We supply machine builders, who fit picking robots over the conveyors of their own packaging lines. They now ask for a ceiling-hung four-axis delta robot for light goods, delivered without its control cabinet.

1. Work diameter 1,100 mm, with at least 220 mm of vertical stroke over all of it and 350 mm in the middle.
2. Rated payload 3 kg. At most 9 kg, lifted at up to 2 g, which is 270 N on the tool flange. The tool turns a full turn each way about an upright axis with 7 N m.
3. 60 cycles a minute with 3 kg: 25 mm up, 300 mm across, 25 mm down, and back.
4. Position repeats within 0.1 mm.
5. The customer's frame offers three M16 bolts on a 640 mm circle. Nothing may stand more than 220 mm above that mounting face. Mass 75 kg at most.
6. Tool interface ISO 9409-1-31.5-4-M5.
7. Supply 220 V, 2.7 kW for all motors together. Cables from the cabinet plug in from above.
8. IP54, 5 to 40 °C, three shifts a day.
9. At a stop or power cut the load must not fall. Work resumes without a homing run.
10. A sideways knock from jammed goods must do no damage that a line mechanic can't put right on the spot. Yearly wear parts are changed in place with hand tools.
11. 300 robots a year at a production cost of no more than €7,000 each, cabinet excluded. The maker is a machining and assembly shop. Patterns and moulds together may cost €80,000.

The designer's answer:

**What the load asks of one shoulder**

The worst place is the rim of the work space, next to one arm. That arm carries practically the whole load there, at a lever of about 0.38 m. The 270 N then ask 270 × 0.38 = 103 N m. The moving parts and the arm itself add about 45 N m at the same 2 g.

The 60 cycles leave about 0.4 s for 300 mm, so the peak acceleration is 2π × 0.3 / 0.4² = 12 m/s². With 3 kg of payload and some 3 kg of moving parts, one arm needs roughly 22 N m for weight, 28 N m for acceleration and 8 N m for its own inertia: about 60 N m.

**Arms and rods that reach the rim**

The shoulders lie 200 mm from the middle, the upper arms are 370 mm long, the rods 850 mm, and the wrists sit 55 mm from the platform's centre. The platform works from 635 to 885 mm below the shoulders at full diameter, then in a cone down to 1,035 mm.

At the far lower rim, shoulder and wrist are √(695² + 885²) = 1,125 mm apart. A 750 mm rod gives only 1,120 mm with its arm stretched straight. With 850 mm the arm stands at 93 degrees there, inside its range of -47 to 99.5 degrees.

**Turning the tool without carrying its motor**

A motor on the platform is the short way, but the 400 W servo and its reducer weigh 2.3 kg, against a 3 kg payload, and their cables would flex at every pick. So the drive stands on the base and turns the tool through a telescopic shaft with two universal joints. No motor moves, and no cable flexes.

At the upper rim the shaft leans atan(550/635) = 41 degrees, and the joints allow 45. The shaft must span 635 to 1,088 mm. A size 15 ball spline in a 20 x 17 mm carbon tube gives 630 to 1,091 mm. At 41 degrees, 12 N m of peak tool torque becomes 12/cos 41° = 16 N m in the shaft; the spline bears 31.

Level with the mounting pads, this drive and its cap would stand 223 mm high. Its seat is therefore sunk 26 mm below them.

**Shoulder drives**

A 750 W servo gives 2.39 N m. A 10:1 reducer would make only 24 N m of that. The two-stage 31:1 planetary gives 74 N m before losses; we rate the shoulder at 70 N m, 210 N m peak and 580 degrees/s. The reducer's own output bearings carry the arm.

Each motor lies along its shoulder axis on one side of the arm, so the three drives form a pinwheel round a free middle. The covers stay closed against dust, so two 10 mm aluminium saddles lead each motor's heat into the drive housing. I estimate a rise of up to 66 K at lasting rated torque.

**Castings within the mass and the budget**

Base and drive housings are sand-cast in A356 and heat-treated, about 16 kg together. The same shapes in iron would weigh about 43 kg and bring the robot to 90 kg. Die-casting tools for pieces of this size don't fit the tooling budget at 300 a year. The base has a 12 mm plate over a hollow hub, in which cables and the junction board lie. The housings need no core.

Covers, ducts and caps are moulded in ABS. The motor cover's side holes are drilled in a jig, which spares its mould the slides.

**Light parts below the shoulders**

The upper arms are milled from 7075, 40 mm thick, with 4 mm ribs on a 4 mm web. The rods are 18 x 16 mm carbon tubes of 58 g; in aluminium each would weigh 102 g. Their 6061 ends are bonded in a jig that sets the length to 850 ± 0.05 mm.

**Joints that let go**

Closed ball joints would pass a knock on into the rods. Here each rod end only half covers a 16 mm steel ball, and two 90 N springs at each end of a pair pull the rods together. A sideways knock pops the joint, and a mechanic puts it back. The dry acetal cups snap in, and a 4 mm drift pushes them out from behind.

I take 670 N as a rod's greatest working load. On the ball's 7.5 mm neck, at about 10 mm, that is 160 MPa, against some 0.4 × 800 = 320 MPa that tempered 420 steel bears in lasting alternation. Blows at the ends of travel ask more of the neck and have still to be worked out.

**Ends of travel**

A single arm stops against a polyurethane buffer on its housing, 3 degrees past either end of its range. When all three move together, the telescope ends first, so one long buffer in its sleeve gives 18 mm of overtravel each way. I estimate 39 J and 7 kN with the arms at full speed, and 8 kN for a fall with 9 kg.

The tool reducer isn't made for such blows. The shaft therefore hangs from a hub in its own 35 x 62 x 20 mm double-row bearing, which passes them to the base. Only a closing blow reaches the reducer too, with an estimated 1.5 kN, until the hub has slipped up by 0.2 mm and its bearing meets a shoulder. Whether the reducer's shaft bears that must be checked against its maker's axial limit. The price is a narrow margin: the controller must stay 5 mm short of the closed end and 3 mm short of the open one.

**Cables and supply**

Two 20-pole connectors on top carry power and signals. The looms run round the middle of the base, through gripping bushes and ducts to the shoulder motors, and up through the connector plate to the fourth. One board shares out brake current and encoder lines. A lithium cell keeps the encoders' turn counts and is changed from outside. The leads have no spare length, so the connector plate has to be tilted up like a lid to plug them in.

**Assembly and service**

The housings are dowelled and screwed under the base, then the drives go in from behind, followed by ducts and arms. The looms are clipped in and the top is closed. The fourth drive goes in through the plate's 92 mm hole, and the covers follow. The shaft is screwed on from below with four M4 screws, so it comes off without opening the top. Platform, rods and springs come last. Gauge pins set the zero of all four axes.

**Check against the brief**

The model that follows doesn't yet have the changes asked for under repeatability, frame and tool interface, which hold up its release.

- Work space: met; 250 mm of stroke at 1,100 mm against 220, 400 mm in the middle against 350.
- Payload: met on torque; about 150 N m at the worst place, moving parts included, against 210 peak. A payload hung off the tool's axis is to be tested. Tool: met by the drive, with 7 N m rated and 360 degrees each way; the universal joints' life at 41 degrees is to be tested.
- 60 cycles a minute: to be tested; about 60 N m needed against 70 rated.
- Repeatability of 0.1 mm: missed where an arm goes unloaded, to be tested elsewhere, and the target most at risk. The reducer's 3 arcmin are 0.32 mm at the elbow. Weight usually holds the play to one side, but near the rim the two far arms carry almost nothing, and on the way to the rim opposite an arm, that arm's load changes direction. The shoulders need reducers without play for the same torque, such as strain wave gears. These bear it only from about 50:1, which leaves 3,000 / 50 × 6 = 360 degrees/s, so the 60 cycles are to be tested with them. Which of them fits the drive housing, and at what mass and price, has to be worked out.
- Frame: met in height and mass, with 197 mm of 220 above the mounting face and 63 kg of 75. The bolts aren't sure to fit: three 16.5 mm holes on 640 mm leave M16 only 0.25 mm all round, while ISO 2768-m lets the base's own hole distances stray by 0.8 mm. The holes must be opened to at least 17.5 mm and given a closer position, and the buyer asked how true the frame's bolts stand.
- Tool interface: met in bolt circle, threads, 20 mm recess and outside. The 5 mm pin hole is in its place, but its H7 fit isn't in the model yet and must be added. The flange is 40 mm across for the 6 mm where the tool sits; at 50 mm, tools could centre only in the recess. Behind that a 50 mm rim, 3 mm thick, takes the fourth axis's gauge pin, which must pass outside the 32 mm spindle bearing. Within 40 mm its 3 mm hole would have only 0.5 mm to spare on either side.
- Supply: met; 3 × 750 + 400 = 2,650 W of 2,700, with plugs on top.
- IP54, 40 °C and three-shift life: to be tested; the closed covers make heat the concern. At lasting rated torque a motor could reach 40 + 66 = 106 °C, which its encoder may not bear, so the cycle's mean torque and the encoder's limit have to be worked out before release.
- Holding the load: met at rest, given a gripper that keeps its grip without power; each brake holds 3.2 × 31 = 99 N m, and 9 kg with the moving parts asks under 50. A stop at full speed is to be tested. No homing run: met, by absolute encoders.
- Knock: to be tested. Yearly cup change in place: met, with a spring hook and a drift.
- Cost and tooling: not costed; the sums against €7,000 a robot and €80,000 for patterns and moulds are due before release. Sand castings, catalogue drives, cut carbon tubes and simple moulds serve them.

design.py (build123d, millimetres) builds the pieces and their assembly, and ends with product, the parts list, where each made piece names the folder of its shop programs. Its other words: bodies: what moves as one, the first standing still; joins: how the copies of a body hold; joints: a tree, each at 0 in the pose drawn; stops: copies that meet at the end of a range; loops: pins that close a linkage; couples: gears, screws, belts and cables; springs: their two ends; cables: drawn only; order: each copy with the way it comes from, and how far; show: about six seconds of the product at work; stands: false if it is held, hung or bolted down; mounted: what a wall, door or bench holds; yearly: how many are made in a year; spec: the ratings, loads, sizes and flows of such a product; drives: what moves each axis; tools: tool points with their payload; tolerances: datums, sizes and fits that matter, by piece. Part 1 of 4:

FILE: design.py
"""Four-axis delta picking robot: 1100 mm work diameter, 3 kg, hung from three pads."""

import functools
import math

from build123d import *


# ---- Skeleton
SHOULDER_R, UPPER_ARM, FOREARM, WRIST_R, ROD_SPACING = 200, 370, 850, 55, 84
ARM_RAISED = 7
ARM_UP, ARM_DOWN = -47, 99.5  # degrees below level
THIRDS = (0, 120, 240)
ELBOW_R = SHOULDER_R + UPPER_ARM * math.cos(math.radians(ARM_RAISED))
ELBOW_Z = UPPER_ARM * math.sin(math.radians(ARM_RAISED))
ROD_LEAN = math.degrees(math.asin((ELBOW_R - WRIST_R) / FOREARM))
WRIST_Z = ELBOW_Z - FOREARM * math.cos(math.radians(ROD_LEAN))
SHOULDER_RATIO, TOOL_RATIO = 31, 10

# ---- Base: origin in the middle of the shoulder plane, first lobe toward -y
SEAT_Z, PLATE_UNDER, PLATE_TOP, RING_TOP, PAD_TOP = 80, 82, 94, 97, 100
PLATE_R, LOBE_FROM, LOBE_TO, LOBE_TIP, PAD_FROM = 138, 28, 122, 335, 236
SEAT_FROM, SEAT_INNER = 50, 133  # machined underside of each lobe
RING_R, RECESS_R, ROOM_TOP = 114, 100, 88
RECESS_FLOOR, DRUM_R, DRUM_BOTTOM = 76, 112, 70  # room for the leads under both connectors
HUB_FACE, PORT_FACE, PORT_CORNER, HUB_BOTTOM, HUB_WALL = 114, 44, 68, -28, 8
HUB_DRAFT, PLATE_DRAFT = 1, 2
BOSS_TOP, BOSS_UNDER, BOSS_R, BOSS_BORE = 74, 66, 46, 56  # seat of the fourth drive
BELL = [(34, BOSS_UNDER), (36, 18), (75, HUB_BOTTOM)]  # room for the shaft at the 45 degrees of its joints
MOUNT_CIRCLE, MOUNT_D, MOUNT_X = 640, 16.5, 75  # for three M16 bolts
MOUNT_HOLE = (MOUNT_X, -math.sqrt((MOUNT_CIRCLE / 2) ** 2 - MOUNT_X**2))
FOOT_ROWS, FOOT_SCREWS, FOOT_DOWEL, FOOT_HEAD_D, FOOT_HEAD_Z, FOOT_THREAD_L = (-56, 56), (62, 108), 85, 15, 91, 17  # housing to base
EYE_HOLE, EYE_D = (FOOT_DOWEL, -SHOULDER_R), 8  # for a lifting eye DIN 580, whose 13 mm thread ends above the housing
PORT_R, PORT_D, PORT_HOLES, PORT_SCREWS = 94, 18, (4, 34), (-14, 54)  # cable ways
LID_SCREW_R, LID_SCREW_ANGLES, LID_THREAD_L = 107, (30, 90, 150, 210, 270, 330), 14
RING_SCREW_R, RING_SCREW_ANGLES = 40, (22.5, 112.5, 202.5, 292.5)
EARTH_SCREW, EARTH_BOSS_D, EARTH_TOP = (56, -66), 16, 84  # a blind boss, faced and left bare of paint

# ---- Shoulder drive: z along the shoulder axis from the arm's middle, x inward, y up
HOUSING_FRONT, HOUSING_BACK, HOUSING_W, HOUSING_CORNER, HOUSING_DRAFT = 36, 140, 164, 6, 1
HOUSING_SEAT_END, CAVITY_R, CAVITY_DRAFT, COUNTERBORE_R, LEDGE_Z = 126, 74, 1.5, 73, 55
LUG_END, LUG_W, LUG_GAP, COVER_SCREW_X, COVER_SCREW_Z = 153, 157.6, 90, 64, 148
LUG_LEAD = 1  # leads the cover on, and clears the round inside its band
REDUCER_D, REDUCER_FLANGE_D, REDUCER_CIRCLE = 110, 145, 135  # flange reducer, size 110
REDUCER_SEAT, REDUCER_FLANGE_T, REDUCER_BACK = 49, 8, 150
OUTPUT_D, OUTPUT_CIRCLE, OUTPUT_PILOT, OUTPUT_DOWEL_ANGLE = 80, 63, 40, 30
ADAPTER_D, ADAPTER_T, ADAPTER_PILOT, ADAPTER_BORE, ADAPTER_CIRCLE, PILOT_L = 109, 32, 60, 50, 94, 4
SERVO_FACE = REDUCER_BACK + ADAPTER_T
SERVO_W, SERVO_PILOT, SERVO_CIRCLE, SERVO_SHAFT, SERVO_L = 80, 70, 90, 19, 178  # 750 W frame
CLAMP_Z, CLAMP_X, ACCESS_D = 163, 14, 10
SERVO_PLUGS = {"power": (112, -17), "brake": (112, 0), "encoder": (122, 17)}  # (from the face, sideways)
STOP_R, STOP_ANGLE, OVERRUN = 86, 312, 3  # the arm's belly and its horn meet one buffer, 3 degrees past either end of the range
BUFFER_D, BUFFER_BORE, BUFFER_L = 40, 17.5, 30  # takes an arm at full speed, 13 J, in 5 mm and with about 7 kN
STOP_D, STOP_HEAD_D, STOP_HEAD_T, STOP_THREAD, STOP_THREAD_L, STOP_RELIEF_D, STOP_RELIEF_L = 18, 19.6, 3, 16, 22, 13, 4
STOP_COLLAR_D, STOP_COLLAR_L, STOP_AF, STOP_FLATS_FROM = 34, 14, 30, 5
ZERO_R, ZERO_ANGLE, ZERO_D, ZERO_DEPTH = 66, 22.5, 8, 7  # a gauge pin through the horn into the housing holds the arm level, to zero its encoder
BRIDGE_W, BRIDGE_FROM, BRIDGE_TO, BRIDGE_T, BRIDGE_SCREW = 150, 20, 68, 10, (68, 54)  # two saddles lead the motor's heat to the housing's lugs

# ---- Cover and cable duct, in the drive's frame
GASKET_T, GASKET_GAP, COVER_WALL = 3, 2, 3  # every gasket is closed-cell foam, squeezed by a third
PORT_GASKET_T, PORT_GAP, PORT_GASKET, SPACER_D = 6, 4, (92, 120, -22, 62), 8  # thick, since it lies on a cast face
BUSH_FLANGE_D, BUSH_FLANGE_T, BUSH_L = 22, 1.5, 16
COVER_RIM, BAND_END, COVER_END, BAND_DRAFT = HOUSING_BACK + GASKET_GAP, 157, 412, 0.5
COVER_ROWS = [(BAND_END - COVER_WALL, 80, 73, 81), (COVER_END, 62, 55, 70)]  # z, half width, half side, crown
WING_ROWS = [(COVER_RIM, 130, -38, 70, 12, 9), (337, 126, -25, 56, 12, 9), (384, 54, -22, 52, 12, 18)]  # z, ridge, bottom, top, the ridge's height, the edges' setback
COVER_BLEND = 2  # every inside corner of the cover; the outside of each is one wall more
KNEE_RUN = (0.55, 0.3)  # the round on the wing's knee begins and ends so many radii from it
DUCT_ROWS = [(PORT_FACE, 126, -27, 66, 24, 9), (HOUSING_BACK, *WING_ROWS[0][1:])]
DUCT_SIDE, DUCT_CORNER, WAVE_WASHER_T = 83, 1.5, 0.5
BAR_T, BAR_SCREW, BAR_BACK, BAR_FRONT, BAR_PLAY = 3, (73, 38), 67, 87, 0.7  # presses the gasket where the cover has no rim
VENT_Z, VENT_D, VENT_HEAD = (225, 320), 20, 32

# ---- Upper arm: hub at the origin, elbow on -x
ARM_W, ARM_HUB_R, ARM_TIP_R, ARM_BACK_R, ARM_BELLY_R = 40, 45, 11, 1000, 600
ARM_RIB, ARM_WEB, POCKET_R = 4, 4, 3.5
ARM_TRUSS = (30, 88, 138, 184, 224, 260, 292, 320, 344)  # where the ribs meet back and belly in turn
ARM_SOLID = 70  # no bay where the belly meets the buffer
HORN_R, HORN_LEAN, HORN_BACK, HORN_TIP_R, HORN_ROOT_R = 83, 40, 30, 3, 10  # its face leans from the buffer's radius, its tip ends at an angle
ARM_RECESS_D, ARM_RECESS_FLOOR = 78, -4
HUB_CAP_H, HUB_CAP_WALL = 10, 2.5

# ---- Forearm: ball centre at the origin
BALL_D, NECK_D, NECK_R, COLLAR_D, COLLAR_T, COLLAR_AF, STUD_THREAD_L = 16, 7.5, 1, 14, 5, 12, 14
STUD_CONE_L, STUD_ROOT_R = 5, 8  # the neck runs into the cone in a long blend, and is hardened beyond it
STUD_RELIEF_D, RELIEF_L = 6.2, 2  # thread reliefs
STUD_REACH = (ROD_SPACING - ARM_W) / 2
HEAD_D, SHANK_D, SOCKET_L, SPIGOT_D, SPIGOT_L, SOCKET_BORE, SOCKET_BORE_FROM = 25, 20, 72, 15.85, 22, 12, 29
SOCKET_FACE, SOCKET_FLAT_L, SOCKET_FLAT_R, CUP_D, CUP_SEAT, PUSH_HOLE = -2.5, 25, 3, 18, 5.5, 4.2
CUP_BAND, CUP_LIP_PLAY, CUP_RELIEF, CUP_BACK = (55, 87), 0.1, 0.2, 9.5  # the ball lies on a band, in degrees from the pole
BARB_H, BARB, TONGUE_W, SLIT_W, SLIT_END, SLIT_DRAFT = 0.3, (-1.6, -1.1, -0.1), 4, 1, 3, 3  # the barb's foot, crest and lead-in
BARB_GROOVE_D, BARB_GROOVE_FROM, BARB_GROOVE_W, CUP_LEAD = 19, -1.7, 2, 0.3
CUP_TIP = CUP_SEAT + CUP_D / 2 / math.tan(math.radians(59))
# A rod is bonded in a jig, whose two plugs in the cups' seats stand 850 +-0.05 apart and face the same way; the air leaves by the pins' holes
TUBE_D, TUBE_BORE, TUBE_FROM = 18, 16, SOCKET_L + 0.5  # the tube stops short of both shoulders, so that the jig sets the length
PIN_D, PIN_HOLE, PIN_L, PIN_CHAMFER, PIN_AT, SPRING_OFFSET = 4, 4.1, 42, 0.4, 36, 16
SPOOL_D, SPOOL_FROM, SPOOL_L, SPOOL_GROOVE_D, SPOOL_GROOVE_W = 8.5, 10.3, 8, 6.3, 2
CLIP_AT, CLIP_D, CLIP_T, CLIP_GROOVE_D, CLIP_GROOVE_W = 18.6, 7, 0.6, 3.2, 0.7  # DIN 6799
SPRING_D, SPRING_WIRE, HOOK_NECK, SPRING_L = 10, 1.8, 2, ROD_SPACING + SPOOL_GROOVE_D

# ---- Platform and spindle: origin in the plane of the six balls
PLATFORM_T, PLATFORM_UNDER, BOWL_R, BOWL_RIM, BAR_CHAMFER = 18, -17, 20, 46, 3
WINDOW_W, WINDOW_FROM, WINDOW_TO, WINDOW_R, CROTCH_R = 30, 21, 45, 5.5, 8
BEARING_BORE, BEARING_D, BEARING_W, INNER_RING_D, LIP_D = 15, 32, 9, 21, 27  # 7002, a pair ground to its preload
BEARING_Z, LOCKNUT_D, LOCKNUT_T = -14, 25, 5  # DIN 981 KM 2
STACK_TOP = BEARING_Z + 2 * BEARING_W
RETAINER_D, RETAINER_BORE, RETAINER_T, RETAINER_GAP, RETAINER_SCREW_R, RETAINER_ANGLES = 46, LIP_D, 4, 0.8, 20, (90, 210, 330)
RETAINER_H = PLATFORM_T / 2 - STACK_TOP + RETAINER_GAP + RETAINER_T
FLANGE_Z, FLANGE_D, FLANGE_T, SPINDLE_NECK, SHOULDER_D = -27, 50, 9, 26, 20
SPINDLE_RELIEF_D, SPINDLE_RELIEF_Z = 13.4, STACK_TOP - 1.5  # below the M15x1 thread
TOOL_FACE_D, TOOL_FACE_L = 40, 6  # the flange where the tool sits; the rim behind it is wider
TOOL_ZERO, TOOL_ZERO_D, TOOL_ZERO_DEPTH = (7.5, 20.7), 3, 6  # a gauge pin through the flange's rim into the platform zeroes the fourth axis
TOOL_CIRCLE, TOOL_RECESS, TOOL_RECESS_L, TOOL_PIN = 31.5, 20, 4, 5  # ISO 9409-1-31.5-4-M5

# ---- Telescopic shaft
JOINT_D, JOINT_HALF, JOINT_BORE, JOINT_PIN_D, JOINT_PIN_AT, STUB_L = 25, 28, 12, 5, 21, 14  # DIN 808, 25 x 56
UPPER_JOINT_Z, LOWER_JOINT_UP = 38, 38
LOWER_JOINT_Z = WRIST_Z + LOWER_JOINT_UP
SPLINE_D, SPLINE_L, NUT_D, NUT_L, OIL_HOLE_D = 13.6, 546, 23, 40, 1.5  # ball spline, size 15
KEYWAY_L, KEY_W, KEYWAY_DEPTH, KEY_H, KEYWAY_TO = 20, 3.5, 2, 5, 14.6  # the key reaches from the nut through its carrier into the sleeve
KEY_L = KEYWAY_L - KEY_W
SLEEVE_D, SLEEVE_BORE, SLEEVE_L, SLEEVE_THREAD, SLEEVE_THREAD_L, FINE_RELIEF_L = 31.5, 27, 107, 33, 8, 1.5
SLEEVE_WALL, NIPPLE_THREAD_L = (SLEEVE_D - SLEEVE_BORE) / 2, 2
SLEEVE_CAP_D, SLEEVE_CAP_L, SLEEVE_CAP_LIP, SLEEVE_CAP_BORE, SPANNER_HOLE_D, SPANNER_CIRCLE = 37, 8, 4, 25.6, 2.5, 30.5  # M33x1
TAIL_D, TAIL_L, TAIL_TAPER_L, TAIL_SOCKET_L = 25, 41, 12, 30
# The telescope ends the platform's travel up and down, and one long buffer in the sleeve gives it 18 mm of overtravel at either end. Closing, the upper joint's
# hub sinks into the cap and pushes the nut's carrier onto the buffer; opening, the stop plug lifts the thrust washer against it. It takes all three arms at full
# speed, 39 J, in 11 to 16 mm with 7 kN at most, and a fall with 9 kg, 48 J, in 12 to 18 mm with 8 kN. Pins, plug, tube, bonds and hub bearing bear 10 kN.
CARRIER_D, CARRIER_FLOOR, CARRIER_BORE, GREASE_HOLE_D = SLEEVE_BORE - 0.04, 2, 14, 2.5
CARRIER_L = NUT_L + CARRIER_FLOOR
SHAFT_BUFFER_D, SHAFT_BUFFER_BORE, SHAFT_BUFFER_L, SHAFT_BUFFER_FITTED = 22, 14, 41, 40  # it also presses the carrier against the cap
THRUST_D, THRUST_BORE, THRUST_T = 26.6, 14, 3
STOP_PLUG_D, STOP_PLUG_T, STOP_PLUG_AF, STOP_PLUG_THREAD, STOP_PLUG_THREAD_L, STOP_PLUG_RELIEF_D = 16.4, 5, 12, 8, 14, 6.2
GUIDE_D, GUIDE_BORE, GUIDE_FROM, GUIDE_W = 16.7, 13.6, 1.5, 2.5
SHAFT_TUBE_D, SHAFT_TUBE_BORE, SHAFT_TUBE_L, GLUE_GAP = 20, 17, 449, 0.15
TUBE_END_D, TUBE_END_L, TUBE_END_LEDGE, TUBE_END_FLOOR, TUBE_END_WELL = 23, 37, 7, 3, 17.4
BREATHER_D, BREATHER_Z = 3, 5  # the tube breathes and drains through its lower end
# The tube end is bonded last, in a jig: two parallel pins, through its reamed cross hole and through that of the spline shaft, hold the two inner yokes
# in one plane within SHAFT_PHASE degrees, which is 0.07 degrees at the tool when the shaft leans most. Tube and spline shaft are cut to SHAFT_CUT.
SHAFT_PHASE, SHAFT_CUT = 0.25, 0.2  # both plus or minus
SHAFT_TUBE_Z = LOWER_JOINT_Z + JOINT_HALF + TUBE_END_LEDGE
SLEEVE_TOP = SHAFT_TUBE_Z + SHAFT_TUBE_L + TAIL_L - TAIL_SOCKET_L + SLEEVE_L
SPLINE_END = UPPER_JOINT_Z - JOINT_HALF - SPLINE_L
STACK_L = CARRIER_L + SHAFT_BUFFER_FITTED + THRUST_T
SHAFT_CLOSES = UPPER_JOINT_Z - JOINT_HALF - SLEEVE_TOP  # closed, the stop plug is still 20 above the tube end's floor
SHAFT_OPENS = SLEEVE_TOP - STACK_L - SPLINE_END

# ---- Fourth drive and the top of the base
COUPLING_D, COUPLING_CIRCLE, COUPLING_PILOT, COUPLING_PILOT_L, COUPLING_T = 54, 45, 24, 2, 6  # the shaft comes off here, from below
COUPLING_DOWEL_D, COUPLING_DOWEL_SEAT, COUPLING_DOWEL_HOLE, COUPLING_DOWEL_L, COUPLING_DOWEL_DEPTH, COUPLING_THREAD_L = 4, 3.98, 4.2, 10, 6, 7.2
DRIVE_HUB_L, DRIVE_HUB_T, DRIVE_HUB_RECESS_L, HUB_KEY_W, HUB_KEYWAY_TO = 39, 10, 3, 5, 9.3  # DIN 6885
# The hub runs in a bearing of its own, so that the telescopic shaft's pull and blows go into the base. A set screw on the reducer's key takes out the key's play;
# it is tightened through a hole in the adapter ring, once the bearing lies on the base's collar
HUB_SET_D, HUB_SET_L = 4, 8
HUB_BEARING_BORE, HUB_BEARING_D, HUB_BEARING_W, HUB_INNER_RING_D, HUB_SHOULDER_D, HUB_SHOULDER_L = 35, 62, 20, 48, 41, 1  # 3007
HUB_SEAT_D = HUB_BEARING_BORE + 0.01  # the middle of k6, a press fit
CIRCLIP_GROOVE_D, CIRCLIP_GROOVE_W, CIRCLIP_D, CIRCLIP_T = 33, 1.6, 40, 1.5  # DIN 471
DRIVE_HUB_Z = UPPER_JOINT_Z + JOINT_HALF + COUPLING_T
HUB_BEARING_Z = DRIVE_HUB_Z + DRIVE_HUB_T + HUB_SHOULDER_L
HUB_BEARING_TOP = HUB_BEARING_Z + HUB_BEARING_W
RING_SHOULDER = HUB_BEARING_TOP - BOSS_TOP + 0.2  # just clear of the outer ring, so that the adapter ring seats on the boss
BOSS_PILOT = HUB_BEARING_D - 0.15  # a collar on the boss centres the adapter ring and carries the outer ring
RING_D, RING_T, RING_H, RING_TOWER_D, RING_ROOF, RING_HEAD_D = 90, 10, 43, 70, 6, 9.6
RING_FLAT, RING_FLAT_ANGLE = 35.5, 337.5  # the fourth motor's cables come up past this flat
TOOL_REDUCER_D, TOOL_REDUCER_PILOT, TOOL_REDUCER_CIRCLE, TOOL_REDUCER_L = 60, 40, 52, 76  # size 60
TOOL_SHAFT, TOOL_SHAFT_L, TOOL_SEAT_L, TOOL_KEY_L, TOOL_KEY_TO, CENTRE_THREAD_L = 14, 35, 30, 25, 9, 12  # the stock shaft of size 60
TOOL_SERVO_W, TOOL_SERVO_PILOT, TOOL_SERVO_CIRCLE, TOOL_SERVO_L = 60, 50, 70, 99  # 400 W frame, without a brake
TOOL_REDUCER_Z = BOSS_TOP + RING_H
TOOL_SERVO_Z = TOOL_REDUCER_Z + TOOL_REDUCER_L
TOOL_PLUGS = {"power": (56, -5, 31.5), "encoder": (79, 5, 29)}  # (from the face, sideways, outward)
LID_T, LID_HOLE, GUARD_WALL, GUARD_LIP = 6, 92, 1.2, 1.5  # the fourth drive goes in through the hole
LID_Z = RING_TOP + GASKET_GAP
LID_TOP = LID_Z + LID_T
CAP_H, CAP_FOOT_D, CAP_TOP_D, CAP_WALL, CAP_FLANGE_D, CAP_FLANGE_T = 190, 99, 82, 2.5, 120, 3
CAP_SCREW_R, CAP_SCREW_ANGLES = 56, (15, 105, 195, 285)
PLUG_R, PLUG_ANGLES, PLUG_HOLES, PLUG_CUTOUT = 82, (240, 60), (32, 70), (35, 48)  # heavy-duty connector, size 6B
PLUG_BASE_H, HOOD_H, GLAND_H = 29, 69, 17
LEVER_PIVOT_Z, LEVER_PEG_Z, LEVER_PEG_D, LEVER_PEG_L = 17, 38, 6, 68
BUTTON_R, BUTTON_ANGLE, BUTTON_D = 78, 345, 12
BOARD_R, BOARD_ANGLE, BOARD_SIZE, BOARD_HOLES, BOARD_T, BOARD_DROP = 71, 148, (44, 84), (32, 72), 1.6, 12
BOARD_CORNER = 9
HOLDER_R, HOLDER_ANGLE, HOLDER_D, HOLDER_FLOOR, CONTACT_L, CELL_L = 84, 12, 20, -47, 4, 50.3  # the encoders' cell, size AA, is changed from outside
LABEL_R, LABEL_SIZE, LABEL_T = 81, (34, 50), 0.5
PLATE_EARTH, SPOT_D, SPOT_DEPTH = (LABEL_R, 14), 12, 0.3  # spot-faced and left bare of paint; the rating plate seals its hole
TOOTHED_T, LUG_T, PLAIN_WASHER_T = 0.5, 0.8, 0.8

# ---- Harness: P-clips on posts hold the looms, which wind round the boss of the fourth drive
POST_R, POST_D, POST_DRAFT, POST_BLEND, POST_THREAD_L = 85, 12, 2, 3, 10
LOW_POST, HIGH_POST = (248, 6), (225, 30)  # (angle, top), cast in each bay of the base: motor and brake cables below, encoder cables above
LONG_POST, SHORT_POST, PLATE_POST_AF = 40, 15, 7  # spacers under the connector plate
PLATE_POSTS = ((96, 76, LONG_POST), (205, 78, SHORT_POST), (274, POST_R, LONG_POST))  # (angle, radius, length)
LOW_CLIPS, HIGH_CLIPS, PLATE_CLIPS = (11, 17, 14), (5, 11, 10), (11, 14, 17)  # the bundle's diameter, post by post
LOOP_W, LOOP_T, LOOP_GAP = 10, 1, 7
BUSH_WAYS = {"power": (7, 1.5), "brake": (4, 8.5), "encoder": (5, 34)}  # (diameter, height) of each cable in its port
TIE_Z, TIE_W, TIE_T, TIE_CABLES = 145, 4.6, 1.3, {"power": (6, 338), "encoder": (5, 350)}  # (diameter, angle) under the tie round the fourth reducer

LEAD = 0.5  # lead-in chamfer of seats and spigots
BREAK = 0.5  # chamfer of the cut edges that a hand meets
DOWEL_D, DOWEL_SEAT, DOWEL_DEPTH = 6, 5.98, 10  # reamed undersize where the dowel is pressed in
DOWEL_SLOT, DOWEL_ROOM = (8, 6.02), 13  # a second locator only clocks, so it sits in a slot
SERVO_THREAD_L, BUFFER_THREAD_L, LUG_THREAD_L, HUB_THREAD_L, RING_THREAD_L, EARTH_THREAD_L, RETAINER_THREAD_L = 14, 25, 11, 11, 12, 8, 9
BRIDGE_THREAD_L, BAR_THREAD_L = 12, 11
CLEARANCE = {3: 3.4, 4: 4.5, 5: 5.5, 6: 6.6, 8: 9}
PITCH = {3: 0.5, 4: 0.7, 5: 0.8, 6: 1, 8: 1.25, 16: 2}
UP, DOWN = (Align.CENTER, Align.CENTER, Align.MIN), (Align.CENTER, Align.CENTER, Align.MAX)


def polar(radius, *angles):
    return [(radius * math.cos(math.radians(a)), radius * math.sin(math.radians(a))) for a in angles]


def circle_of(diameter, count, start=0):
    return polar(diameter / 2, *(start + 360 * k / count for k in range(count)))


def turned(point, angle):
    c, s = math.cos(math.radians(angle)), math.sin(math.radians(angle))
    return (point[0] * c - point[1] * s, point[0] * s + point[1] * c)


def thrice(*points):
    return [turned(p, a) for a in THIRDS for p in points]


def corners(size):
    return [(x * size[0] / 2, y * size[1] / 2) for x, y in ((1, 1), (-1, 1), (-1, -1), (1, -1))]


def slope(degrees):
    return math.tan(math.radians(degrees))


def rounded(points):
    """A closed outline through (x, y) or (x, y, corner radius)."""
    with BuildSketch() as outline:
        Polygon(*[p[:2] for p in points], align=None)
        for x, y, *radius in points:
            if radius:
                fillet(outline.vertices().sort_by_distance((x, y, 0))[0], radius[0])
    face = outline.sketch.face()
    return face if face.normal_at().Z > 0 else -face


def half_section(points):
    """The half section (radius, z) of a round piece."""
    return Plane.XZ * rounded(points)


def holes(points, z, d, depth):
    """Cuts holes of the piece being built from the level z; a negative depth goes up."""
    with Locations([(x, y, z) for x, y in points]):
        Cylinder(d / 2, abs(depth), align=DOWN if depth > 0 else UP, mode=Mode.SUBTRACT)


def countersinks(points, z, d, up=1):
    """Breaks the mouths of holes in the piece being built, in a face at the level z that looks up, or with -1 down."""
    mouth = d / 2 + BREAK
    with Locations([Pos(x, y, z) * Rot(90 - 90 * up, 0, 0) for x, y in points]):
        Cone(0, mouth, mouth, align=DOWN, mode=Mode.SUBTRACT)


def faces_at(piece, z):
    return piece.faces().filter_by(Plane.XY).filter_by_position(Axis.Z, z - 0.1, z + 0.1)


def dowel_slot(point, angle):
    with BuildSketch() as slot, Locations(point):
        SlotOverall(*DOWEL_SLOT, rotation=angle)
    return slot.sketch.face()


# ---- Hole patterns
REDUCER_BOLTS = circle_of(REDUCER_CIRCLE, 8)
OUTPUT_BOLTS = circle_of(OUTPUT_CIRCLE, 6)
ADAPTER_BOLTS = circle_of(ADAPTER_CIRCLE, 4)
SERVO_BOLTS = circle_of(SERVO_CIRCLE, 4, 45)
TOOL_REDUCER_BOLTS = circle_of(TOOL_REDUCER_CIRCLE, 4, 67.5)
TOOL_SERVO_BOLTS = circle_of(TOOL_SERVO_CIRCLE, 4, 45)
TOOL_BOLTS = circle_of(TOOL_CIRCLE, 4, 45)
RING_BOLTS = polar(RING_SCREW_R, *RING_SCREW_ANGLES)
LID_BOLTS = polar(LID_SCREW_R, *LID_SCREW_ANGLES)
CAP_BOLTS = polar(CAP_SCREW_R, *CAP_SCREW_ANGLES)
RETAINER_BOLTS = polar(RETAINER_SCREW_R, *RETAINER_ANGLES)
COUPLING_BOLTS = circle_of(COUPLING_CIRCLE, 4, 45)
COUPLING_DOWEL = (-COUPLING_CIRCLE / 2, 0)
SPANNER_HOLES = circle_of(SPANNER_CIRCLE, 2)
BRIDGE_BOLTS = corners([2 * v for v in BRIDGE_SCREW])
BAR_BOLTS = [(BAR_SCREW[0], side * BAR_SCREW[1]) for side in (1, -1)]
BASE_POSTS = [(thrice(*polar(POST_R, angle)), top) for angle, top in (LOW_POST, HIGH_POST)]
POST_BOLTS = [polar(radius, angle)[0] for angle, radius, _ in PLATE_POSTS]


# ================================================================ Base

def plate_outline():
    with BuildSketch() as outline:
        Circle(PLATE_R)
        with PolarLocations(0, 3), Locations((LOBE_FROM, -LOBE_TIP)):
            Rectangle(LOBE_TO - LOBE_FROM, LOBE_TIP - 30, align=Align.MIN)
        fillet([v for v in outline.vertices() if Vector(v).length > LOBE_TIP], 8)
        fillet([v for v in outline.vertices() if abs(Vector(v).length - PLATE_R) < 0.01], 20)
    return outline.sketch


def hub_outline(inset=0):
    """A pinwheel with one port face for each drive."""
    face, port, corner = HUB_FACE - inset, PORT_FACE - inset, PORT_CORNER - inset * slope(30)
    heel = -(port * math.cos(math.radians(60)) + corner * math.sin(math.radians(60)))
    lobe = [(heel, -face, 30 - inset), (port, -face, max(8 - inset, 4)), (port, -corner, 6 + inset)]
    return rounded([(*turned(p[:2], a), p[2]) for a in THIRDS for p in lobe])


def lobe_patch(x0, x1, near, far, radius):
    return rounded([(x0, -far, radius), (x1, -far, radius), (x1, -near, radius), (x0, -near, radius)])


def pad_outline(angle):
    """A mounting pad, at its root on top of a lobe."""
    return Rot(0, 0, angle) * lobe_patch(LOBE_FROM + 1, LOBE_TO - 1, PAD_FROM, LOBE_TIP - 1, 7)


def seat_outline(angle):
    """A drive's seat, at its root under a lobe."""
    return Rot(0, 0, angle) * lobe_patch(SEAT_FROM, LOBE_TO - 1, SEAT_INNER, LOBE_TIP - 1, 7)


def cast_post(floor, top):
    """A post for a clip, blended into the floor of the hub."""
    foot = POST_D / 2 + (top - floor) * slope(POST_DRAFT)
    with BuildPart() as post:
        revolve(half_section([(0, top), (POST_D / 2, top), (foot, floor, POST_BLEND), (foot + 2 * POST_BLEND, floor - 0.5), (0, floor - 0.5)]), Axis.Z)
    return post.part


@functools.cache
def base_room(stock=0):
    """The cored room of the hub, in which cables and board lie, with stock on the boss."""
    floor = HUB_BOTTOM + HUB_WALL
    with BuildPart() as room:
        extrude(Plane.XY.offset(ROOM_TOP) * hub_outline(HUB_WALL), floor - ROOM_TOP, taper=HUB_DRAFT)
        fillet(room.edges().group_by(Axis.Z)[0], 3)
        with Locations((0, 0, RECESS_FLOOR)):
            Cylinder(RECESS_R, RING_TOP + stock - RECESS_FLOOR, align=UP)
        collar = [(0, HUB_BEARING_Z + stock), (BOSS_PILOT / 2 + stock, HUB_BEARING_Z + stock), (BOSS_PILOT / 2 + stock, BOSS_TOP + stock)]
        revolve(half_section([*collar, (BOSS_R, BOSS_TOP + stock), (BOSS_R + 1.5, 18, 20), (BELL[2][0] + 10, floor - 3), (0, floor - 3)]), Axis.Z, mode=Mode.SUBTRACT)
        for points, top in BASE_POSTS:
            with Locations(points):
                add(cast_post(floor, top), mode=Mode.SUBTRACT)
        holes([EARTH_SCREW], EARTH_TOP + stock, EARTH_BOSS_D, EARTH_TOP + stock - RECESS_FLOOR)
    return room.part


@functools.cache
def base_body(stock=0):
    """The outside of the casting, with stock on the faces that are milled."""
    with BuildPart() as body:
        extrude(Plane.XY.offset(PLATE_UNDER) * hub_outline(), HUB_BOTTOM - PLATE_UNDER, taper=HUB_DRAFT)
        fillet(body.edges().group_by(Axis.Z)[0], 4)
        extrude(Plane.XY.offset(PLATE_UNDER) * plate_outline(), PLATE_TOP - PLATE_UNDER, taper=PLATE_DRAFT)
        fillet(body.faces().filter_by(Plane.XY).sort_by(Axis.Z)[1].inner_wires().edges(), 3)
        revolve(half_section([(0, DRUM_BOTTOM), (DRUM_R - 0.5, DRUM_BOTTOM, 4), (DRUM_R, PLATE_UNDER), (0, PLATE_UNDER)]), Axis.Z)
        with Locations((0, 0, PLATE_TOP)):
            Cone(RING_R + 3, RING_R - stock, RING_TOP - PLATE_TOP + stock, align=UP)
        for angle in THIRDS:
            extrude(Pos(0, 0, PLATE_TOP) * pad_outline(angle), PAD_TOP - PLATE_TOP + stock, taper=PLATE_DRAFT)
            extrude(Pos(0, 0, PLATE_UNDER) * seat_outline(angle), SEAT_Z - PLATE_UNDER - stock, taper=PLATE_DRAFT)
        bell = [(0, BOSS_UNDER), (*BELL[0], 3), (*BELL[1], 20), (*BELL[2], 4), (BELL[2][0] + 8, HUB_BOTTOM - 0.5), (0, HUB_BOTTOM - 0.5)]
        revolve(half_section(bell), Axis.Z, mode=Mode.SUBTRACT)
    return body.part


FOOT_HOLES = thrice(*[(x, row - SHOULDER_R) for row in FOOT_ROWS for x in FOOT_SCREWS])
FOOT_DOWELS = thrice(*[(FOOT_DOWEL, row - SHOULDER_R) for row in FOOT_ROWS])
OUTER_DOWELS, INNER_DOWELS = FOOT_DOWELS[::2], FOOT_DOWELS[1::2]
FOOT_MOUTHS = [(thrice(*[(x, row - SHOULDER_R) for x in FOOT_SCREWS]), top) for row, top in zip(FOOT_ROWS, (PAD_TOP, PLATE_TOP))]


def foot_slots():
    return [dowel_slot(point, angle + 90) for point, angle in zip(OUTER_DOWELS, THIRDS)]


def port_face(z):
    """How far the drafted port face lies along the shoulder axis at the height z."""
    return PORT_FACE - (PLATE_UNDER - z) * slope(HUB_DRAFT)


def make_base():
    with BuildPart() as base:
        add(base_body())
        chamfer(faces_at(base, SEAT_Z).edges() + faces_at(base, PAD_TOP).edges(), BREAK)
        add(base_room(), mode=Mode.SUBTRACT)
        chamfer(faces_at(base, RING_TOP)[0].inner_wires().edges(), BREAK)
        holes([(0, 0)], HUB_BEARING_Z, BOSS_BORE, HUB_BEARING_Z - BOSS_UNDER + 4)
        chamfer(base.edges().filter_by(GeomType.CIRCLE).filter_by(lambda e: abs(e.radius - BOSS_PILOT / 2) < 0.01).sort_by(Axis.Z)[-1], LEAD)
        for points, top in BASE_POSTS:
            holes(points, top, 4, POST_THREAD_L)
        holes(RING_BOLTS, BOSS_TOP, 5, RING_THREAD_L)
        holes(LID_BOLTS, RING_TOP, 5, LID_THREAD_L)
        holes([EARTH_SCREW], EARTH_TOP, 4, EARTH_THREAD_L)
        for points, d in ((thrice(MOUNT_HOLE), MOUNT_D), (thrice(EYE_HOLE), EYE_D), (FOOT_HOLES, CLEARANCE[8])):
            holes(points, PAD_TOP, d, PAD_TOP - SEAT_Z)
        holes(FOOT_HOLES, PAD_TOP, FOOT_HEAD_D, PAD_TOP - FOOT_HEAD_Z)
        for points, top in FOOT_MOUTHS:
            countersinks(points, top, FOOT_HEAD_D)
        for z, up in ((PAD_TOP, 1), (SEAT_Z, -1)):
            countersinks(thrice(MOUNT_HOLE), z, MOUNT_D, up)
        holes(INNER_DOWELS, PLATE_TOP, DOWEL_D, PLATE_TOP - SEAT_Z)
        for points, d in ((thrice(EYE_HOLE), EYE_D), (INNER_DOWELS, DOWEL_D)):
            countersinks(points, PLATE_TOP, d)
        extrude([Pos(0, 0, SEAT_Z) * slot for slot in foot_slots()], DOWEL_ROOM, mode=Mode.SUBTRACT)
        for angle in THIRDS:
            for heights, d in ((PORT_HOLES, PORT_D), (PORT_SCREWS, 4)):
                with Locations([Rot(0, 0, angle) * Pos(PORT_FACE, -PORT_R, z) * Rot(0, 90, 0) for z in heights]):
                    Cylinder(d / 2, HUB_WALL + 4, align=DOWN, mode=Mode.SUBTRACT)
    return base.part


# ================================================================ Shoulder drive

STOP_HOLE, ZERO_HOLE = polar(STOP_R, STOP_ANGLE)[0], polar(ZERO_R, ZERO_ANGLE)[0]
ARM_DOWEL = polar(OUTPUT_CIRCLE / 2, OUTPUT_DOWEL_ANGLE)[0]


def cavity_radius(z):
    return CAVITY_R + (z - REDUCER_SEAT) * slope(CAVITY_DRAFT)


def housing_block(stock=0):
    """The drafted outside of the casting, with stock on front and back."""
    front = HOUSING_FRONT - stock
    draft = (HOUSING_BACK - front) * slope(HOUSING_DRAFT)
    with BuildPart() as block:
        with BuildSketch(Plane.XY.offset(front)):
            RectangleRounded(HOUSING_W + 2 * draft, HOUSING_W + 2 * draft, HOUSING_CORNER + draft)
        extrude(amount=HOUSING_BACK + stock - front, taper=HOUSING_DRAFT)
    return block.part


def lug_outline(stock=0):
    """Four lugs that centre the cover."""
    with BuildSketch() as outline:
        RectangleRounded(LUG_W + 2 * stock, LUG_W + 2 * stock, 4)
        Rectangle(LUG_GAP - 2 * stock, 2 * HOUSING_W, mode=Mode.SUBTRACT)
        Rectangle(2 * HOUSING_W, LUG_GAP - 2 * stock, mode=Mode.SUBTRACT)
    return outline.sketch


HOUSING_STEP = HOUSING_W / 2 + (HOUSING_BACK - HOUSING_SEAT_END) * slope(HOUSING_DRAFT)  # the cast top, where the seat ends


def make_drive_housing():
    with BuildPart() as housing:
        add(housing_block())
        chamfer([edge for end in (0, -1) for edge in housing.edges().group_by(Axis.Z)[end]], BREAK)
        seat = [(SEAT_Z - BREAK - 5, HOUSING_FRONT - 5), (SEAT_Z, HOUSING_FRONT + BREAK), (SEAT_Z, HOUSING_SEAT_END), (HOUSING_STEP - BREAK, HOUSING_SEAT_END),
                (HOUSING_STEP - BREAK + 5, HOUSING_SEAT_END + 5), (HOUSING_STEP + 5, HOUSING_FRONT - 5)]
        extrude(Plane.YZ * rounded(seat), HOUSING_W, both=True, mode=Mode.SUBTRACT)
        extrude(Plane.XY.offset(HOUSING_BACK) * lug_outline(), LUG_END - HOUSING_BACK)
        chamfer(housing.edges().group_by(Axis.Z)[-1].filter_by(lambda e: max(abs(e.center().X), abs(e.center().Y)) > LUG_W / 2 - 2), LUG_LEAD)
        pilot = REDUCER_D / 2
        bore = [(0, HOUSING_FRONT), (pilot + LEAD, HOUSING_FRONT), (pilot, HOUSING_FRONT + LEAD), (pilot, REDUCER_SEAT), (COUNTERBORE_R, REDUCER_SEAT),
                (COUNTERBORE_R, LEDGE_Z), (cavity_radius(LEDGE_Z), LEDGE_Z), (cavity_radius(LUG_END), LUG_END), (0, LUG_END)]
        revolve(half_section(bore), Axis.Z, mode=Mode.SUBTRACT)
        holes(REDUCER_BOLTS, HOUSING_FRONT, 5, HOUSING_FRONT - REDUCER_SEAT)
        holes([STOP_HOLE], HOUSING_FRONT, STOP_THREAD, -BUFFER_THREAD_L)
        holes([ZERO_HOLE], HOUSING_FRONT, ZERO_D, -ZERO_DEPTH)
        holes(BRIDGE_BOLTS, LUG_END, 5, BRIDGE_THREAD_L)
        holes(BAR_BOLTS, HOUSING_BACK, 4, BAR_THREAD_L)
        for stations, d, depth in ((FOOT_SCREWS, 8, FOOT_THREAD_L), ([FOOT_DOWEL], DOWEL_SEAT, DOWEL_DEPTH)):
            with Locations([Pos(x, SEAT_Z, z) * Rot(-90, 0, 0) for x in FOOT_ROWS for z in stations]):
                Cylinder(d / 2, depth, align=DOWN, mode=Mode.SUBTRACT)
        with Locations(cover_screw_places(LUG_W / 2)):
            Cylinder(2, LUG_THREAD_L, align=DOWN, mode=Mode.SUBTRACT)
    return housing.part


def cover_screw_places(height):
    return [Pos(x * COVER_SCREW_X, y * height, COVER_SCREW_Z) * Rot(-90 * y, 0, 0) for y in (1, -1) for x in (1, -1)]


def make_motor_adapter():
    r, bore, pilot, recess = ADAPTER_D / 2, ADAPTER_BORE / 2, ADAPTER_PILOT / 2 - 0.01, SERVO_PILOT / 2
    with BuildPart() as adapter:
        revolve(half_section([(bore, -PILOT_L), (pilot - LEAD, -PILOT_L), (pilot, LEAD - PILOT_L), (pilot, 0), (r - LEAD, 0), (r, LEAD), (r, ADAPTER_T - LEAD), (r - LEAD, ADAPTER_T),
                              (recess + LEAD, ADAPTER_T), (recess, ADAPTER_T - LEAD), (recess, ADAPTER_T - PILOT_L), (bore, ADAPTER_T - PILOT_L)]), Axis.Z)
        holes(ADAPTER_BOLTS, ADAPTER_T, CLEARANCE[6], ADAPTER_T)
        holes(SERVO_BOLTS, ADAPTER_T, 6, SERVO_THREAD_L)
        with Locations(Pos(CLAMP_X, 0, CLAMP_Z - REDUCER_BACK) * Rot(90, 0, 0)):
            Cylinder(ACCESS_D / 2, r, align=UP, mode=Mode.SUBTRACT)
    return adapter.part


def bridge_outline():
    half = BRIDGE_W / 2
    with BuildSketch() as outline:
        add(rounded([(-half, BRIDGE_FROM, 5), (half, BRIDGE_FROM, 5), (half, BRIDGE_TO, 5), (-half, BRIDGE_TO, 5)]))
        Circle(ADAPTER_D / 2, mode=Mode.SUBTRACT)
    return outline.sketch


def make_heat_bridge():  # laid in thermal paste and pushed against the motor adapter before it is screwed down, so its holes are wide
    with BuildPart() as bridge:
        extrude(bridge_outline(), BRIDGE_T, dir=(0, 0, 1))
        holes(BRIDGE_BOLTS[:2], BRIDGE_T, CLEARANCE[6], BRIDGE_T)
    return bridge.part


def make_ring(bore, outside, width):
    """A bearing, seal, spacer or tube, standing on z = 0."""
    with BuildPart() as ring:
        Cylinder(outside / 2, width, align=UP)
        Cylinder(bore / 2, width, align=UP, mode=Mode.SUBTRACT)
    return ring.part


def make_reducer_housing():
    r, flange, back = REDUCER_D / 2, REDUCER_SEAT + REDUCER_FLANGE_T, REDUCER_BACK
    with BuildPart() as housing:
        revolve(half_section([(50, 26), (r - 1, 26), (r, 27), (r, REDUCER_SEAT), (REDUCER_FLANGE_D / 2, REDUCER_SEAT), (REDUCER_FLANGE_D / 2, flange), (r, flange), (r, back),
                              (ADAPTER_PILOT / 2, back), (ADAPTER_PILOT / 2, 142), (23.5, 142), (23.5, 130), (44, 130), (44, 66), (50, 66)]), Axis.Z)
        holes(REDUCER_BOLTS, flange, CLEARANCE[5], REDUCER_FLANGE_T)
        holes(ADAPTER_BOLTS, back, 6, 16)
    return housing.part


def make_reducer_output():
    face = ARM_W / 2
    with BuildPart() as output:
        revolve(half_section([(0, face + 6), (OUTPUT_PILOT / 2, face + 6), (OUTPUT_PILOT / 2, face), (OUTPUT_D / 2, face), (OUTPUT_D / 2, 70), (0, 70)]), Axis.Z)
        with Locations([(x, y, 70) for x, y in circle_of(56, 3)]):
            Cylinder(7, 56, align=UP)
        for z, width in ((72, 28), (106, 18)):
            with Locations([(x, y, z) for x, y in circle_of(56, 3)]):
                Cylinder(15.7, width, align=UP)
        holes(OUTPUT_BOLTS, face, 6, -14)
        holes([ARM_DOWEL], face, DOWEL_D, -DOWEL_DEPTH)
    return output.part


def make_reducer_input():  # sun shaft with its slit clamp hub
    bore = SERVO_SHAFT / 2
    with BuildPart() as shaft:
        revolve(half_section([(0, 71), (12, 71), (12, 130), (12.45, 130), (12.45, 143), (14, 143), (14, 154), (21, 154), (21, 172), (bore, 172), (bore, 146), (0, 146)]), Axis.Z)
        with Locations((15, 0, 172)):
            Box(15, 1.5, 22, align=DOWN, mode=Mode.SUBTRACT)
        with Locations(Pos(CLAMP_X, -6, CLAMP_Z) * Rot(90, 0, 0)):
            Cylinder(4.5, 20, align=UP, mode=Mode.SUBTRACT)
            Cylinder(CLEARANCE[5] / 2, 6, align=DOWN, mode=Mode.SUBTRACT)
            Cylinder(2.5, 30, align=DOWN, mode=Mode.SUBTRACT)
    return shaft.part


def servo_shell(width, pilot, circle, hole, length, flange_t):
    """The outside of a servo from its face at z = 0: flange, pilot, body with screw channels, encoder cap."""
    with BuildPart() as shell:
        with BuildSketch():
            Rectangle(width, width)
            Circle(circle / 2 + hole, mode=Mode.INTERSECT)
        extrude(amount=flange_t)
        with BuildSketch(Plane.XY.offset(flange_t)):
            Rectangle(width, width)
            Circle(circle / 2 + 1, mode=Mode.INTERSECT)
            with Locations(circle_of(circle, 4, 45)):
                Circle(hole * 0.9, mode=Mode.SUBTRACT)
        extrude(amount=length - 30 - flange_t)
        with Locations((0, 0, -3)):
            Cylinder(pilot / 2, 3, align=UP)
        Cylinder(width * 0.45, length, align=UP)
        fillet(shell.edges().group_by(Axis.Z)[-1], 3)
        holes(circle_of(circle, 4, 45), flange_t, hole, flange_t)
    return shell.part


def make_servo_case():
    with BuildPart() as case:
        add(servo_shell(SERVO_W, SERVO_PILOT, SERVO_CIRCLE, CLEARANCE[6], SERVO_L, 8))
        revolve(half_section([(0, -3), (10, -3), (10, 2), (23.5, 2), (23.5, 16), (36, 16), (36, 98), (17.5, 98), (17.5, 112), (35, 112), (35, 144),
                              (8, 144), (8, 150), (33, 150), (33, 175), (0, 175)]), Axis.Z, mode=Mode.SUBTRACT)
        for along, side in SERVO_PLUGS.values():
            with Locations((SERVO_W / 2 + 6, side, along)):
                Box(22, 15, 24, align=UP)
    return case.part


def make_stator(bore, outside, length):
    """Laminations with the end turns of the winding."""
    r0, r1 = bore / 2, outside / 2
    with BuildPart() as stator:
        revolve(half_section([(r0, 0), (r0 + 2, 0), (r0 + 2, -8, 3), (r1 - 2, -8, 3), (r1 - 2, 0), (r1, 0), (r1, length), (r1 - 2, length),
                              (r1 - 2, length + 8, 3), (r0 + 2, length + 8, 3), (r0 + 2, length), (r0, length)]), Axis.Z)
    return stator.part


def make_shaft(steps):
    """A stepped shaft: (diameter, from, to) for each step."""
    with BuildPart() as shaft:
        for d, z0, z1 in steps:
            with Locations((0, 0, z0)):
                Cylinder(d / 2, z1 - z0, align=UP)
    return shaft.part


def make_servo_rotor():
    return make_shaft([(SERVO_SHAFT, -35, 2), (19.9, 2, 17), (24, 17, 32), (40, 32, 82), (24, 82, 97), (14.9, 97, 146), (8.9, 146, 168)])

def stop_profile():
    """From the housing's face at z = 0: a collar that bears the bending, and a headed pin for the buffer."""
    screw, relief, collar, pin, head = (d / 2 for d in (STOP_THREAD, STOP_RELIEF_D, STOP_COLLAR_D, STOP_D, STOP_HEAD_D))
    neck = STOP_COLLAR_L + BUFFER_L
    return half_section([(0, -STOP_THREAD_L), (relief, -STOP_THREAD_L), (screw, screw - relief - STOP_THREAD_L), (screw, -STOP_RELIEF_L), (relief, -STOP_RELIEF_L), (relief, 0), (collar, 0),
                         (collar, STOP_COLLAR_L), (pin, STOP_COLLAR_L), (pin, neck), (head, neck), (head, neck + STOP_HEAD_T - 1.5), (head - 1.5, neck + STOP_HEAD_T), (0, neck + STOP_HEAD_T)])


def make_stop_pin():
    with BuildPart() as pin:
        revolve(stop_profile(), Axis.Z)
        with Locations([(0, y * (STOP_AF / 2 + 2), STOP_FLATS_FROM) for y in (1, -1)]):
            Box(STOP_COLLAR_D, 4, STOP_COLLAR_L, align=UP, mode=Mode.SUBTRACT)
    return pin.part


# ================================================================ Covers

def between(rows, z):
    """The row at z, on the straight line through two rows."""
    a, b = rows
    return [u + (v - u) * (z - a[0]) / (b[0] - a[0]) for u, v in zip(a, b)]


def cover_section(row, inset=0):
    """Flat sides, crowned top and bottom."""
    z, half, side, crown = row[0], *(v - inset for v in row[1:])
    with BuildSketch() as section:
        with BuildLine():
            for way in (1, -1):
                Line((way * half, -way * side), (way * half, way * side))
                ThreePointArc((way * half, way * side), (0, way * crown), (-way * half, way * side))
        make_face()
        fillet(section.vertices(), 7 - inset)
    return Plane.XY.offset(z) * section.sketch.face()


def wing_section(row, inset=0, side=20, side_r=()):
    """Flat top and bottom, and a ridge toward the middle of the robot."""
    z, ridge, bottom, top, crease = row[0], row[1] - inset, row[2] + inset, row[3] - inset, row[4]
    edge = ridge - row[5]
    return Plane.XY.offset(z) * rounded([(side, bottom, *side_r), (edge, bottom, 6 - inset), (ridge, crease, 12 - inset), (edge, top, 6 - inset), (side, top, *side_r)])


def cover_wing(inset, radius):
    """Two straight runs, and between them the round of the knee."""
    rim, knee, tail = WING_ROWS[0], *[(z - inset / 2, *sizes) for z, *sizes in WING_ROWS[1:]]
    before, behind = between((rim, knee), knee[0] - KNEE_RUN[0] * radius), between((knee, tail), knee[0] + KNEE_RUN[1] * radius)
    crest = [(a + 2 * b + c) / 4 for a, b, c in zip(before, knee, behind)]
    with BuildPart() as wing:
        for rows in ((rim, before), (before, crest, behind), (behind, tail)):
            loft([wing_section(row, inset) for row in rows])
    return wing.part


@functools.cache
def cover_body(inset=0):
    """The cover's outside, or with an inset the room in it: band, shell and wing, blended where they meet."""
    radius = COVER_BLEND + COVER_WALL - inset
    with BuildPart() as band:
        with BuildSketch(Plane.XY.offset(COVER_RIM)):
            RectangleRounded(HOUSING_W - 2 * inset, HOUSING_W - 2 * inset, HOUSING_CORNER - inset)
        extrude(amount=BAND_END - COVER_RIM - inset, taper=BAND_DRAFT)
        fillet(band.edges().group_by(Axis.Z)[-1], radius)
    with BuildPart() as shell:
        loft([cover_section(between(COVER_ROWS, z), inset) for z in (COVER_RIM, COVER_END - inset)], ruled=True)
        fillet(shell.edges().group_by(Axis.Z)[-1], radius)
    parts = [band.part, shell.part, cover_wing(inset, radius)]
    with BuildPart() as body:
        add(parts)
        fillet(new_edges(*parts, combined=body.part), COVER_BLEND + inset)
    return body.part


CROWN_SLOPE = math.degrees(math.atan2(COVER_ROWS[0][3] - COVER_ROWS[1][3], COVER_END - COVER_ROWS[0][0]))
VENTS = [Pos(0, -between(COVER_ROWS, z)[3], z) * Rot(90 - CROWN_SLOPE, 0, 0) for z in VENT_Z]


def make_motor_cover():
    with BuildPart() as cover:
        add(cover_body())
        add(cover_body(COVER_WALL), mode=Mode.SUBTRACT)
        with Locations(cover_screw_places(HOUSING_W / 2)):
            Cylinder(CLEARANCE[4] / 2, 10, mode=Mode.SUBTRACT)
        with Locations(VENTS):
            Cylinder(VENT_D / 2, 12, mode=Mode.SUBTRACT)
    return cover.part


def make_vent_plug():
    with BuildPart() as plug:
        revolve(half_section([(0, 5), (VENT_HEAD / 2 - 2, 5, 2), (VENT_HEAD / 2, 0), (VENT_D / 2, 0), (VENT_D / 2, -3.3), (VENT_D / 2 + 0.6, -3.3), (VENT_D / 2 - 1, -8),
                              (VENT_D / 2 - 2.5, -8), (VENT_D / 2 - 2.5, 2), (0, 2)]), Axis.Z)
    return plug.part


def duct_section(z, inset=0):
    side = DUCT_SIDE + inset + (HOUSING_BACK - z) * slope(HOUSING_DRAFT)
    return wing_section(between(DUCT_ROWS, z), inset, side, (DUCT_CORNER,))


DUCT_FLOOR = PORT_FACE + PORT_GAP + 2
PORT_X = SHOULDER_R - PORT_R
PORT_PLANE = Pos(0, 0, port_face(0)) * Rot(HUB_DRAFT, 0, 0)


@functools.cache
def duct_body():
    with BuildPart() as body:
        loft([duct_section(row[0]) for row in DUCT_ROWS], ruled=True)
        split(bisect_by=Plane(PORT_PLANE).offset(PORT_GAP))
    return body.part


@functools.cache
def duct_room():
    with BuildPart() as room:
        loft([duct_section(z, COVER_WALL) for z in (DUCT_FLOOR, HOUSING_BACK)], ruled=True)
        fillet(room.edges().group_by(Axis.Z)[0], 1)
        for heights, d in ((PORT_HOLES, PORT_D), (PORT_SCREWS, CLEARANCE[4])):
            with Locations([(PORT_X, y, DUCT_FLOOR) for y in heights]):
                Cone(d / 2 - 0.1, d / 2, 6, align=DOWN)
    return room.part


def make_cable_duct():
    with BuildPart() as duct:
        add(duct_body())
        add(duct_room(), mode=Mode.SUBTRACT)
    return duct.part


def port_gasket_outline():
    x0, x1, y0, y1 = PORT_GASKET
    with BuildSketch() as outline:
        add(rounded([(x0, y0, 4), (x1, y0, 4), (x1, y1, 4), (x0, y1, 4)]))
        for heights, d in ((PORT_HOLES, PORT_D), (PORT_SCREWS, SPACER_D)):
            with Locations([(PORT_X, y) for y in heights]):
                Circle(d / 2, mode=Mode.SUBTRACT)
    return outline.sketch


def make_port_gasket():
    with BuildPart() as gasket:
        extrude(port_gasket_outline(), PORT_GASKET_T, dir=(0, 0, 1))
    return gasket.part


def make_cable_bush(height, *leads):
    r, flange = PORT_D / 2 - 0.1, BUSH_FLANGE_D / 2
    with BuildPart() as bush:
        revolve(half_section([(0, BUSH_FLANGE_T), (flange, BUSH_FLANGE_T), (flange, 0), (r, 0), (r, -BUSH_L), (r + 0.7, -BUSH_L), (r - 0.7, -BUSH_L - 3), (0, -BUSH_L - 3)]), Axis.Z)
        for d, y in (BUSH_WAYS[lead] for lead in leads):
            holes([(0, y - height)], BUSH_FLANGE_T, d, 2 * BUSH_L)
    return bush.part


def cover_gasket_outline():
    flat = Pos(0, 0, -HOUSING_BACK)
    rim = (HOUSING_BACK, *WING_ROWS[0][1:])
    with BuildSketch() as outline:
        RectangleRounded(HOUSING_W + 1, HOUSING_W + 1, HOUSING_CORNER)
        add(flat * wing_section(rim, -0.5))
        RectangleRounded(LUG_W + 0.4, LUG_W + 0.4, 4, mode=Mode.SUBTRACT)
        add(flat * duct_section(HOUSING_BACK, COVER_WALL), mode=Mode.SUBTRACT)
    return outline.sketch


def make_cover_gasket():
    with BuildPart() as gasket:
        extrude(cover_gasket_outline(), GASKET_T, dir=(0, 0, 1))
    return gasket.part


def gasket_bar_outline():
    """It spans the mouth of the cover's wing, over the slit between housing and duct."""
    low, high = WING_ROWS[0][2] + COVER_WALL + BAR_PLAY, WING_ROWS[0][3] - COVER_WALL - BAR_PLAY
    wall, lug, end = HOUSING_W / 2 - COVER_WALL - BAR_PLAY, LUG_W / 2 + BAR_PLAY, LUG_GAP / 2 - BAR_PLAY
    with BuildSketch() as outline:
        add(rounded([(BAR_BACK, -end, 2), (wall, -end, 2), (wall, low), (BAR_FRONT, low, 1), (BAR_FRONT, high, 1), (lug, high, 1), (lug, end), (BAR_BACK, end, 2)]))
        with Locations(BAR_BOLTS):
            Circle(CLEARANCE[4] / 2, mode=Mode.SUBTRACT)
    return outline.sketch


def make_gasket_bar():
    with BuildPart() as bar:
        extrude(gasket_bar_outline(), BAR_T, dir=(0, 0, 1))
    return bar.part


def cap_profile(inset=0):
    foot, top = CAP_FOOT_D / 2 - inset, CAP_TOP_D / 2 - inset
    rim = [(foot, 0)] if inset else [(CAP_FLANGE_D / 2, 0), (CAP_FLANGE_D / 2 - 0.1, CAP_FLANGE_T), (foot, CAP_FLANGE_T, 1)]
    return half_section([(0, 0), *rim, (top, CAP_H - inset, 4 - inset), (0, CAP_H - inset)])


def make_motor_cap():
    with BuildPart() as cap:
        revolve(cap_profile(), Axis.Z)
        revolve(cap_profile(CAP_WALL), Axis.Z, mode=Mode.SUBTRACT)
        holes(CAP_BOLTS, CAP_FLANGE_T, CLEARANCE[4], CAP_FLANGE_T)
    return cap.part


# ================================================================ Upper arm

def arm_outline(inset=0):
    """Hub and tip joined by an arched back and a hollow belly."""
    hub, tip = Vector(0, 0), Vector(-UPPER_ARM, 0)
    with BuildSketch() as outline:
        with BuildLine():
            ends = []
            for radius, way in ((ARM_BACK_R, -1), (ARM_BELLY_R, 1)):
                to_hub, to_tip = radius + way * ARM_HUB_R, radius + way * ARM_TIP_R
                x = (to_tip**2 - to_hub**2 - UPPER_ARM**2) / (2 * UPPER_ARM)
                centre = Vector(x, -math.sqrt(to_hub**2 - x**2))
                a, b = (centre + (p - centre).normalized() * (radius + way * inset) for p in (hub, tip))
                RadiusArc(b, a, radius + way * inset)
                ends.append((a, b))
            ThreePointArc(ends[0][0], (ARM_HUB_R - inset, 0), ends[1][0])
            ThreePointArc(ends[0][1], (inset - ARM_TIP_R - UPPER_ARM, 0), ends[1][1])
        make_face()
    return outline.sketch.face()


def horned_outline():
    """The arm with the horn on its hub, whose lower face touches the buffer past the top of the range."""
    stop = STOP_ANGLE - ARM_UP + OVERRUN
    offset = STOP_R * math.sin(math.radians(HORN_LEAN)) - BUFFER_D / 2
    root, tip = (turned((math.sqrt(radius**2 - offset**2), -offset), stop + HORN_LEAN) for radius in (ARM_HUB_R, HORN_R))
    with BuildSketch() as outline:
        add(arm_outline())
        add(rounded([(0, 0), root, (*tip, HORN_TIP_R), (*polar(HORN_R, HORN_BACK)[0], HORN_TIP_R), (0, ARM_HUB_R)]))
        for corner in (root, (0, ARM_HUB_R)):
            fillet(outline.vertices().sort_by_distance((*corner, 0))[0], HORN_ROOT_R)
    return outline.sketch.face()


@functools.cache
def arm_pockets():
    """Triangles between the ribs of the truss."""
    inner = arm_outline(ARM_RIB / 2)
    nodes = []
    for k, station in enumerate(ARM_TRUSS):
        chord = (Edge.make_line((-station, -100), (-station, 100)) & inner).bounding_box()
        nodes.append((-station, chord.min.Y if k % 2 else chord.max.Y))
    with BuildSketch() as bays:
        add(arm_outline(ARM_RIB + POCKET_R))
        Circle(ARM_HUB_R + POCKET_R, mode=Mode.SUBTRACT)
        for a, b in zip(nodes, nodes[1:]):
            rib = Vector(b) - Vector(a)
            with Locations((Vector(a) + Vector(b)) / 2):
                SlotCenterToCenter(rib.length, ARM_RIB + 2 * POCKET_R, math.degrees(math.atan2(rib.Y, rib.X)), mode=Mode.SUBTRACT)
    return [Face(bay.outer_wire().offset_2d(POCKET_R)) for bay in bays.faces().sort_by(Axis.X) if bay.area > 5 and ARM_SOLID < -bay.center().X < ARM_TRUSS[-1]]
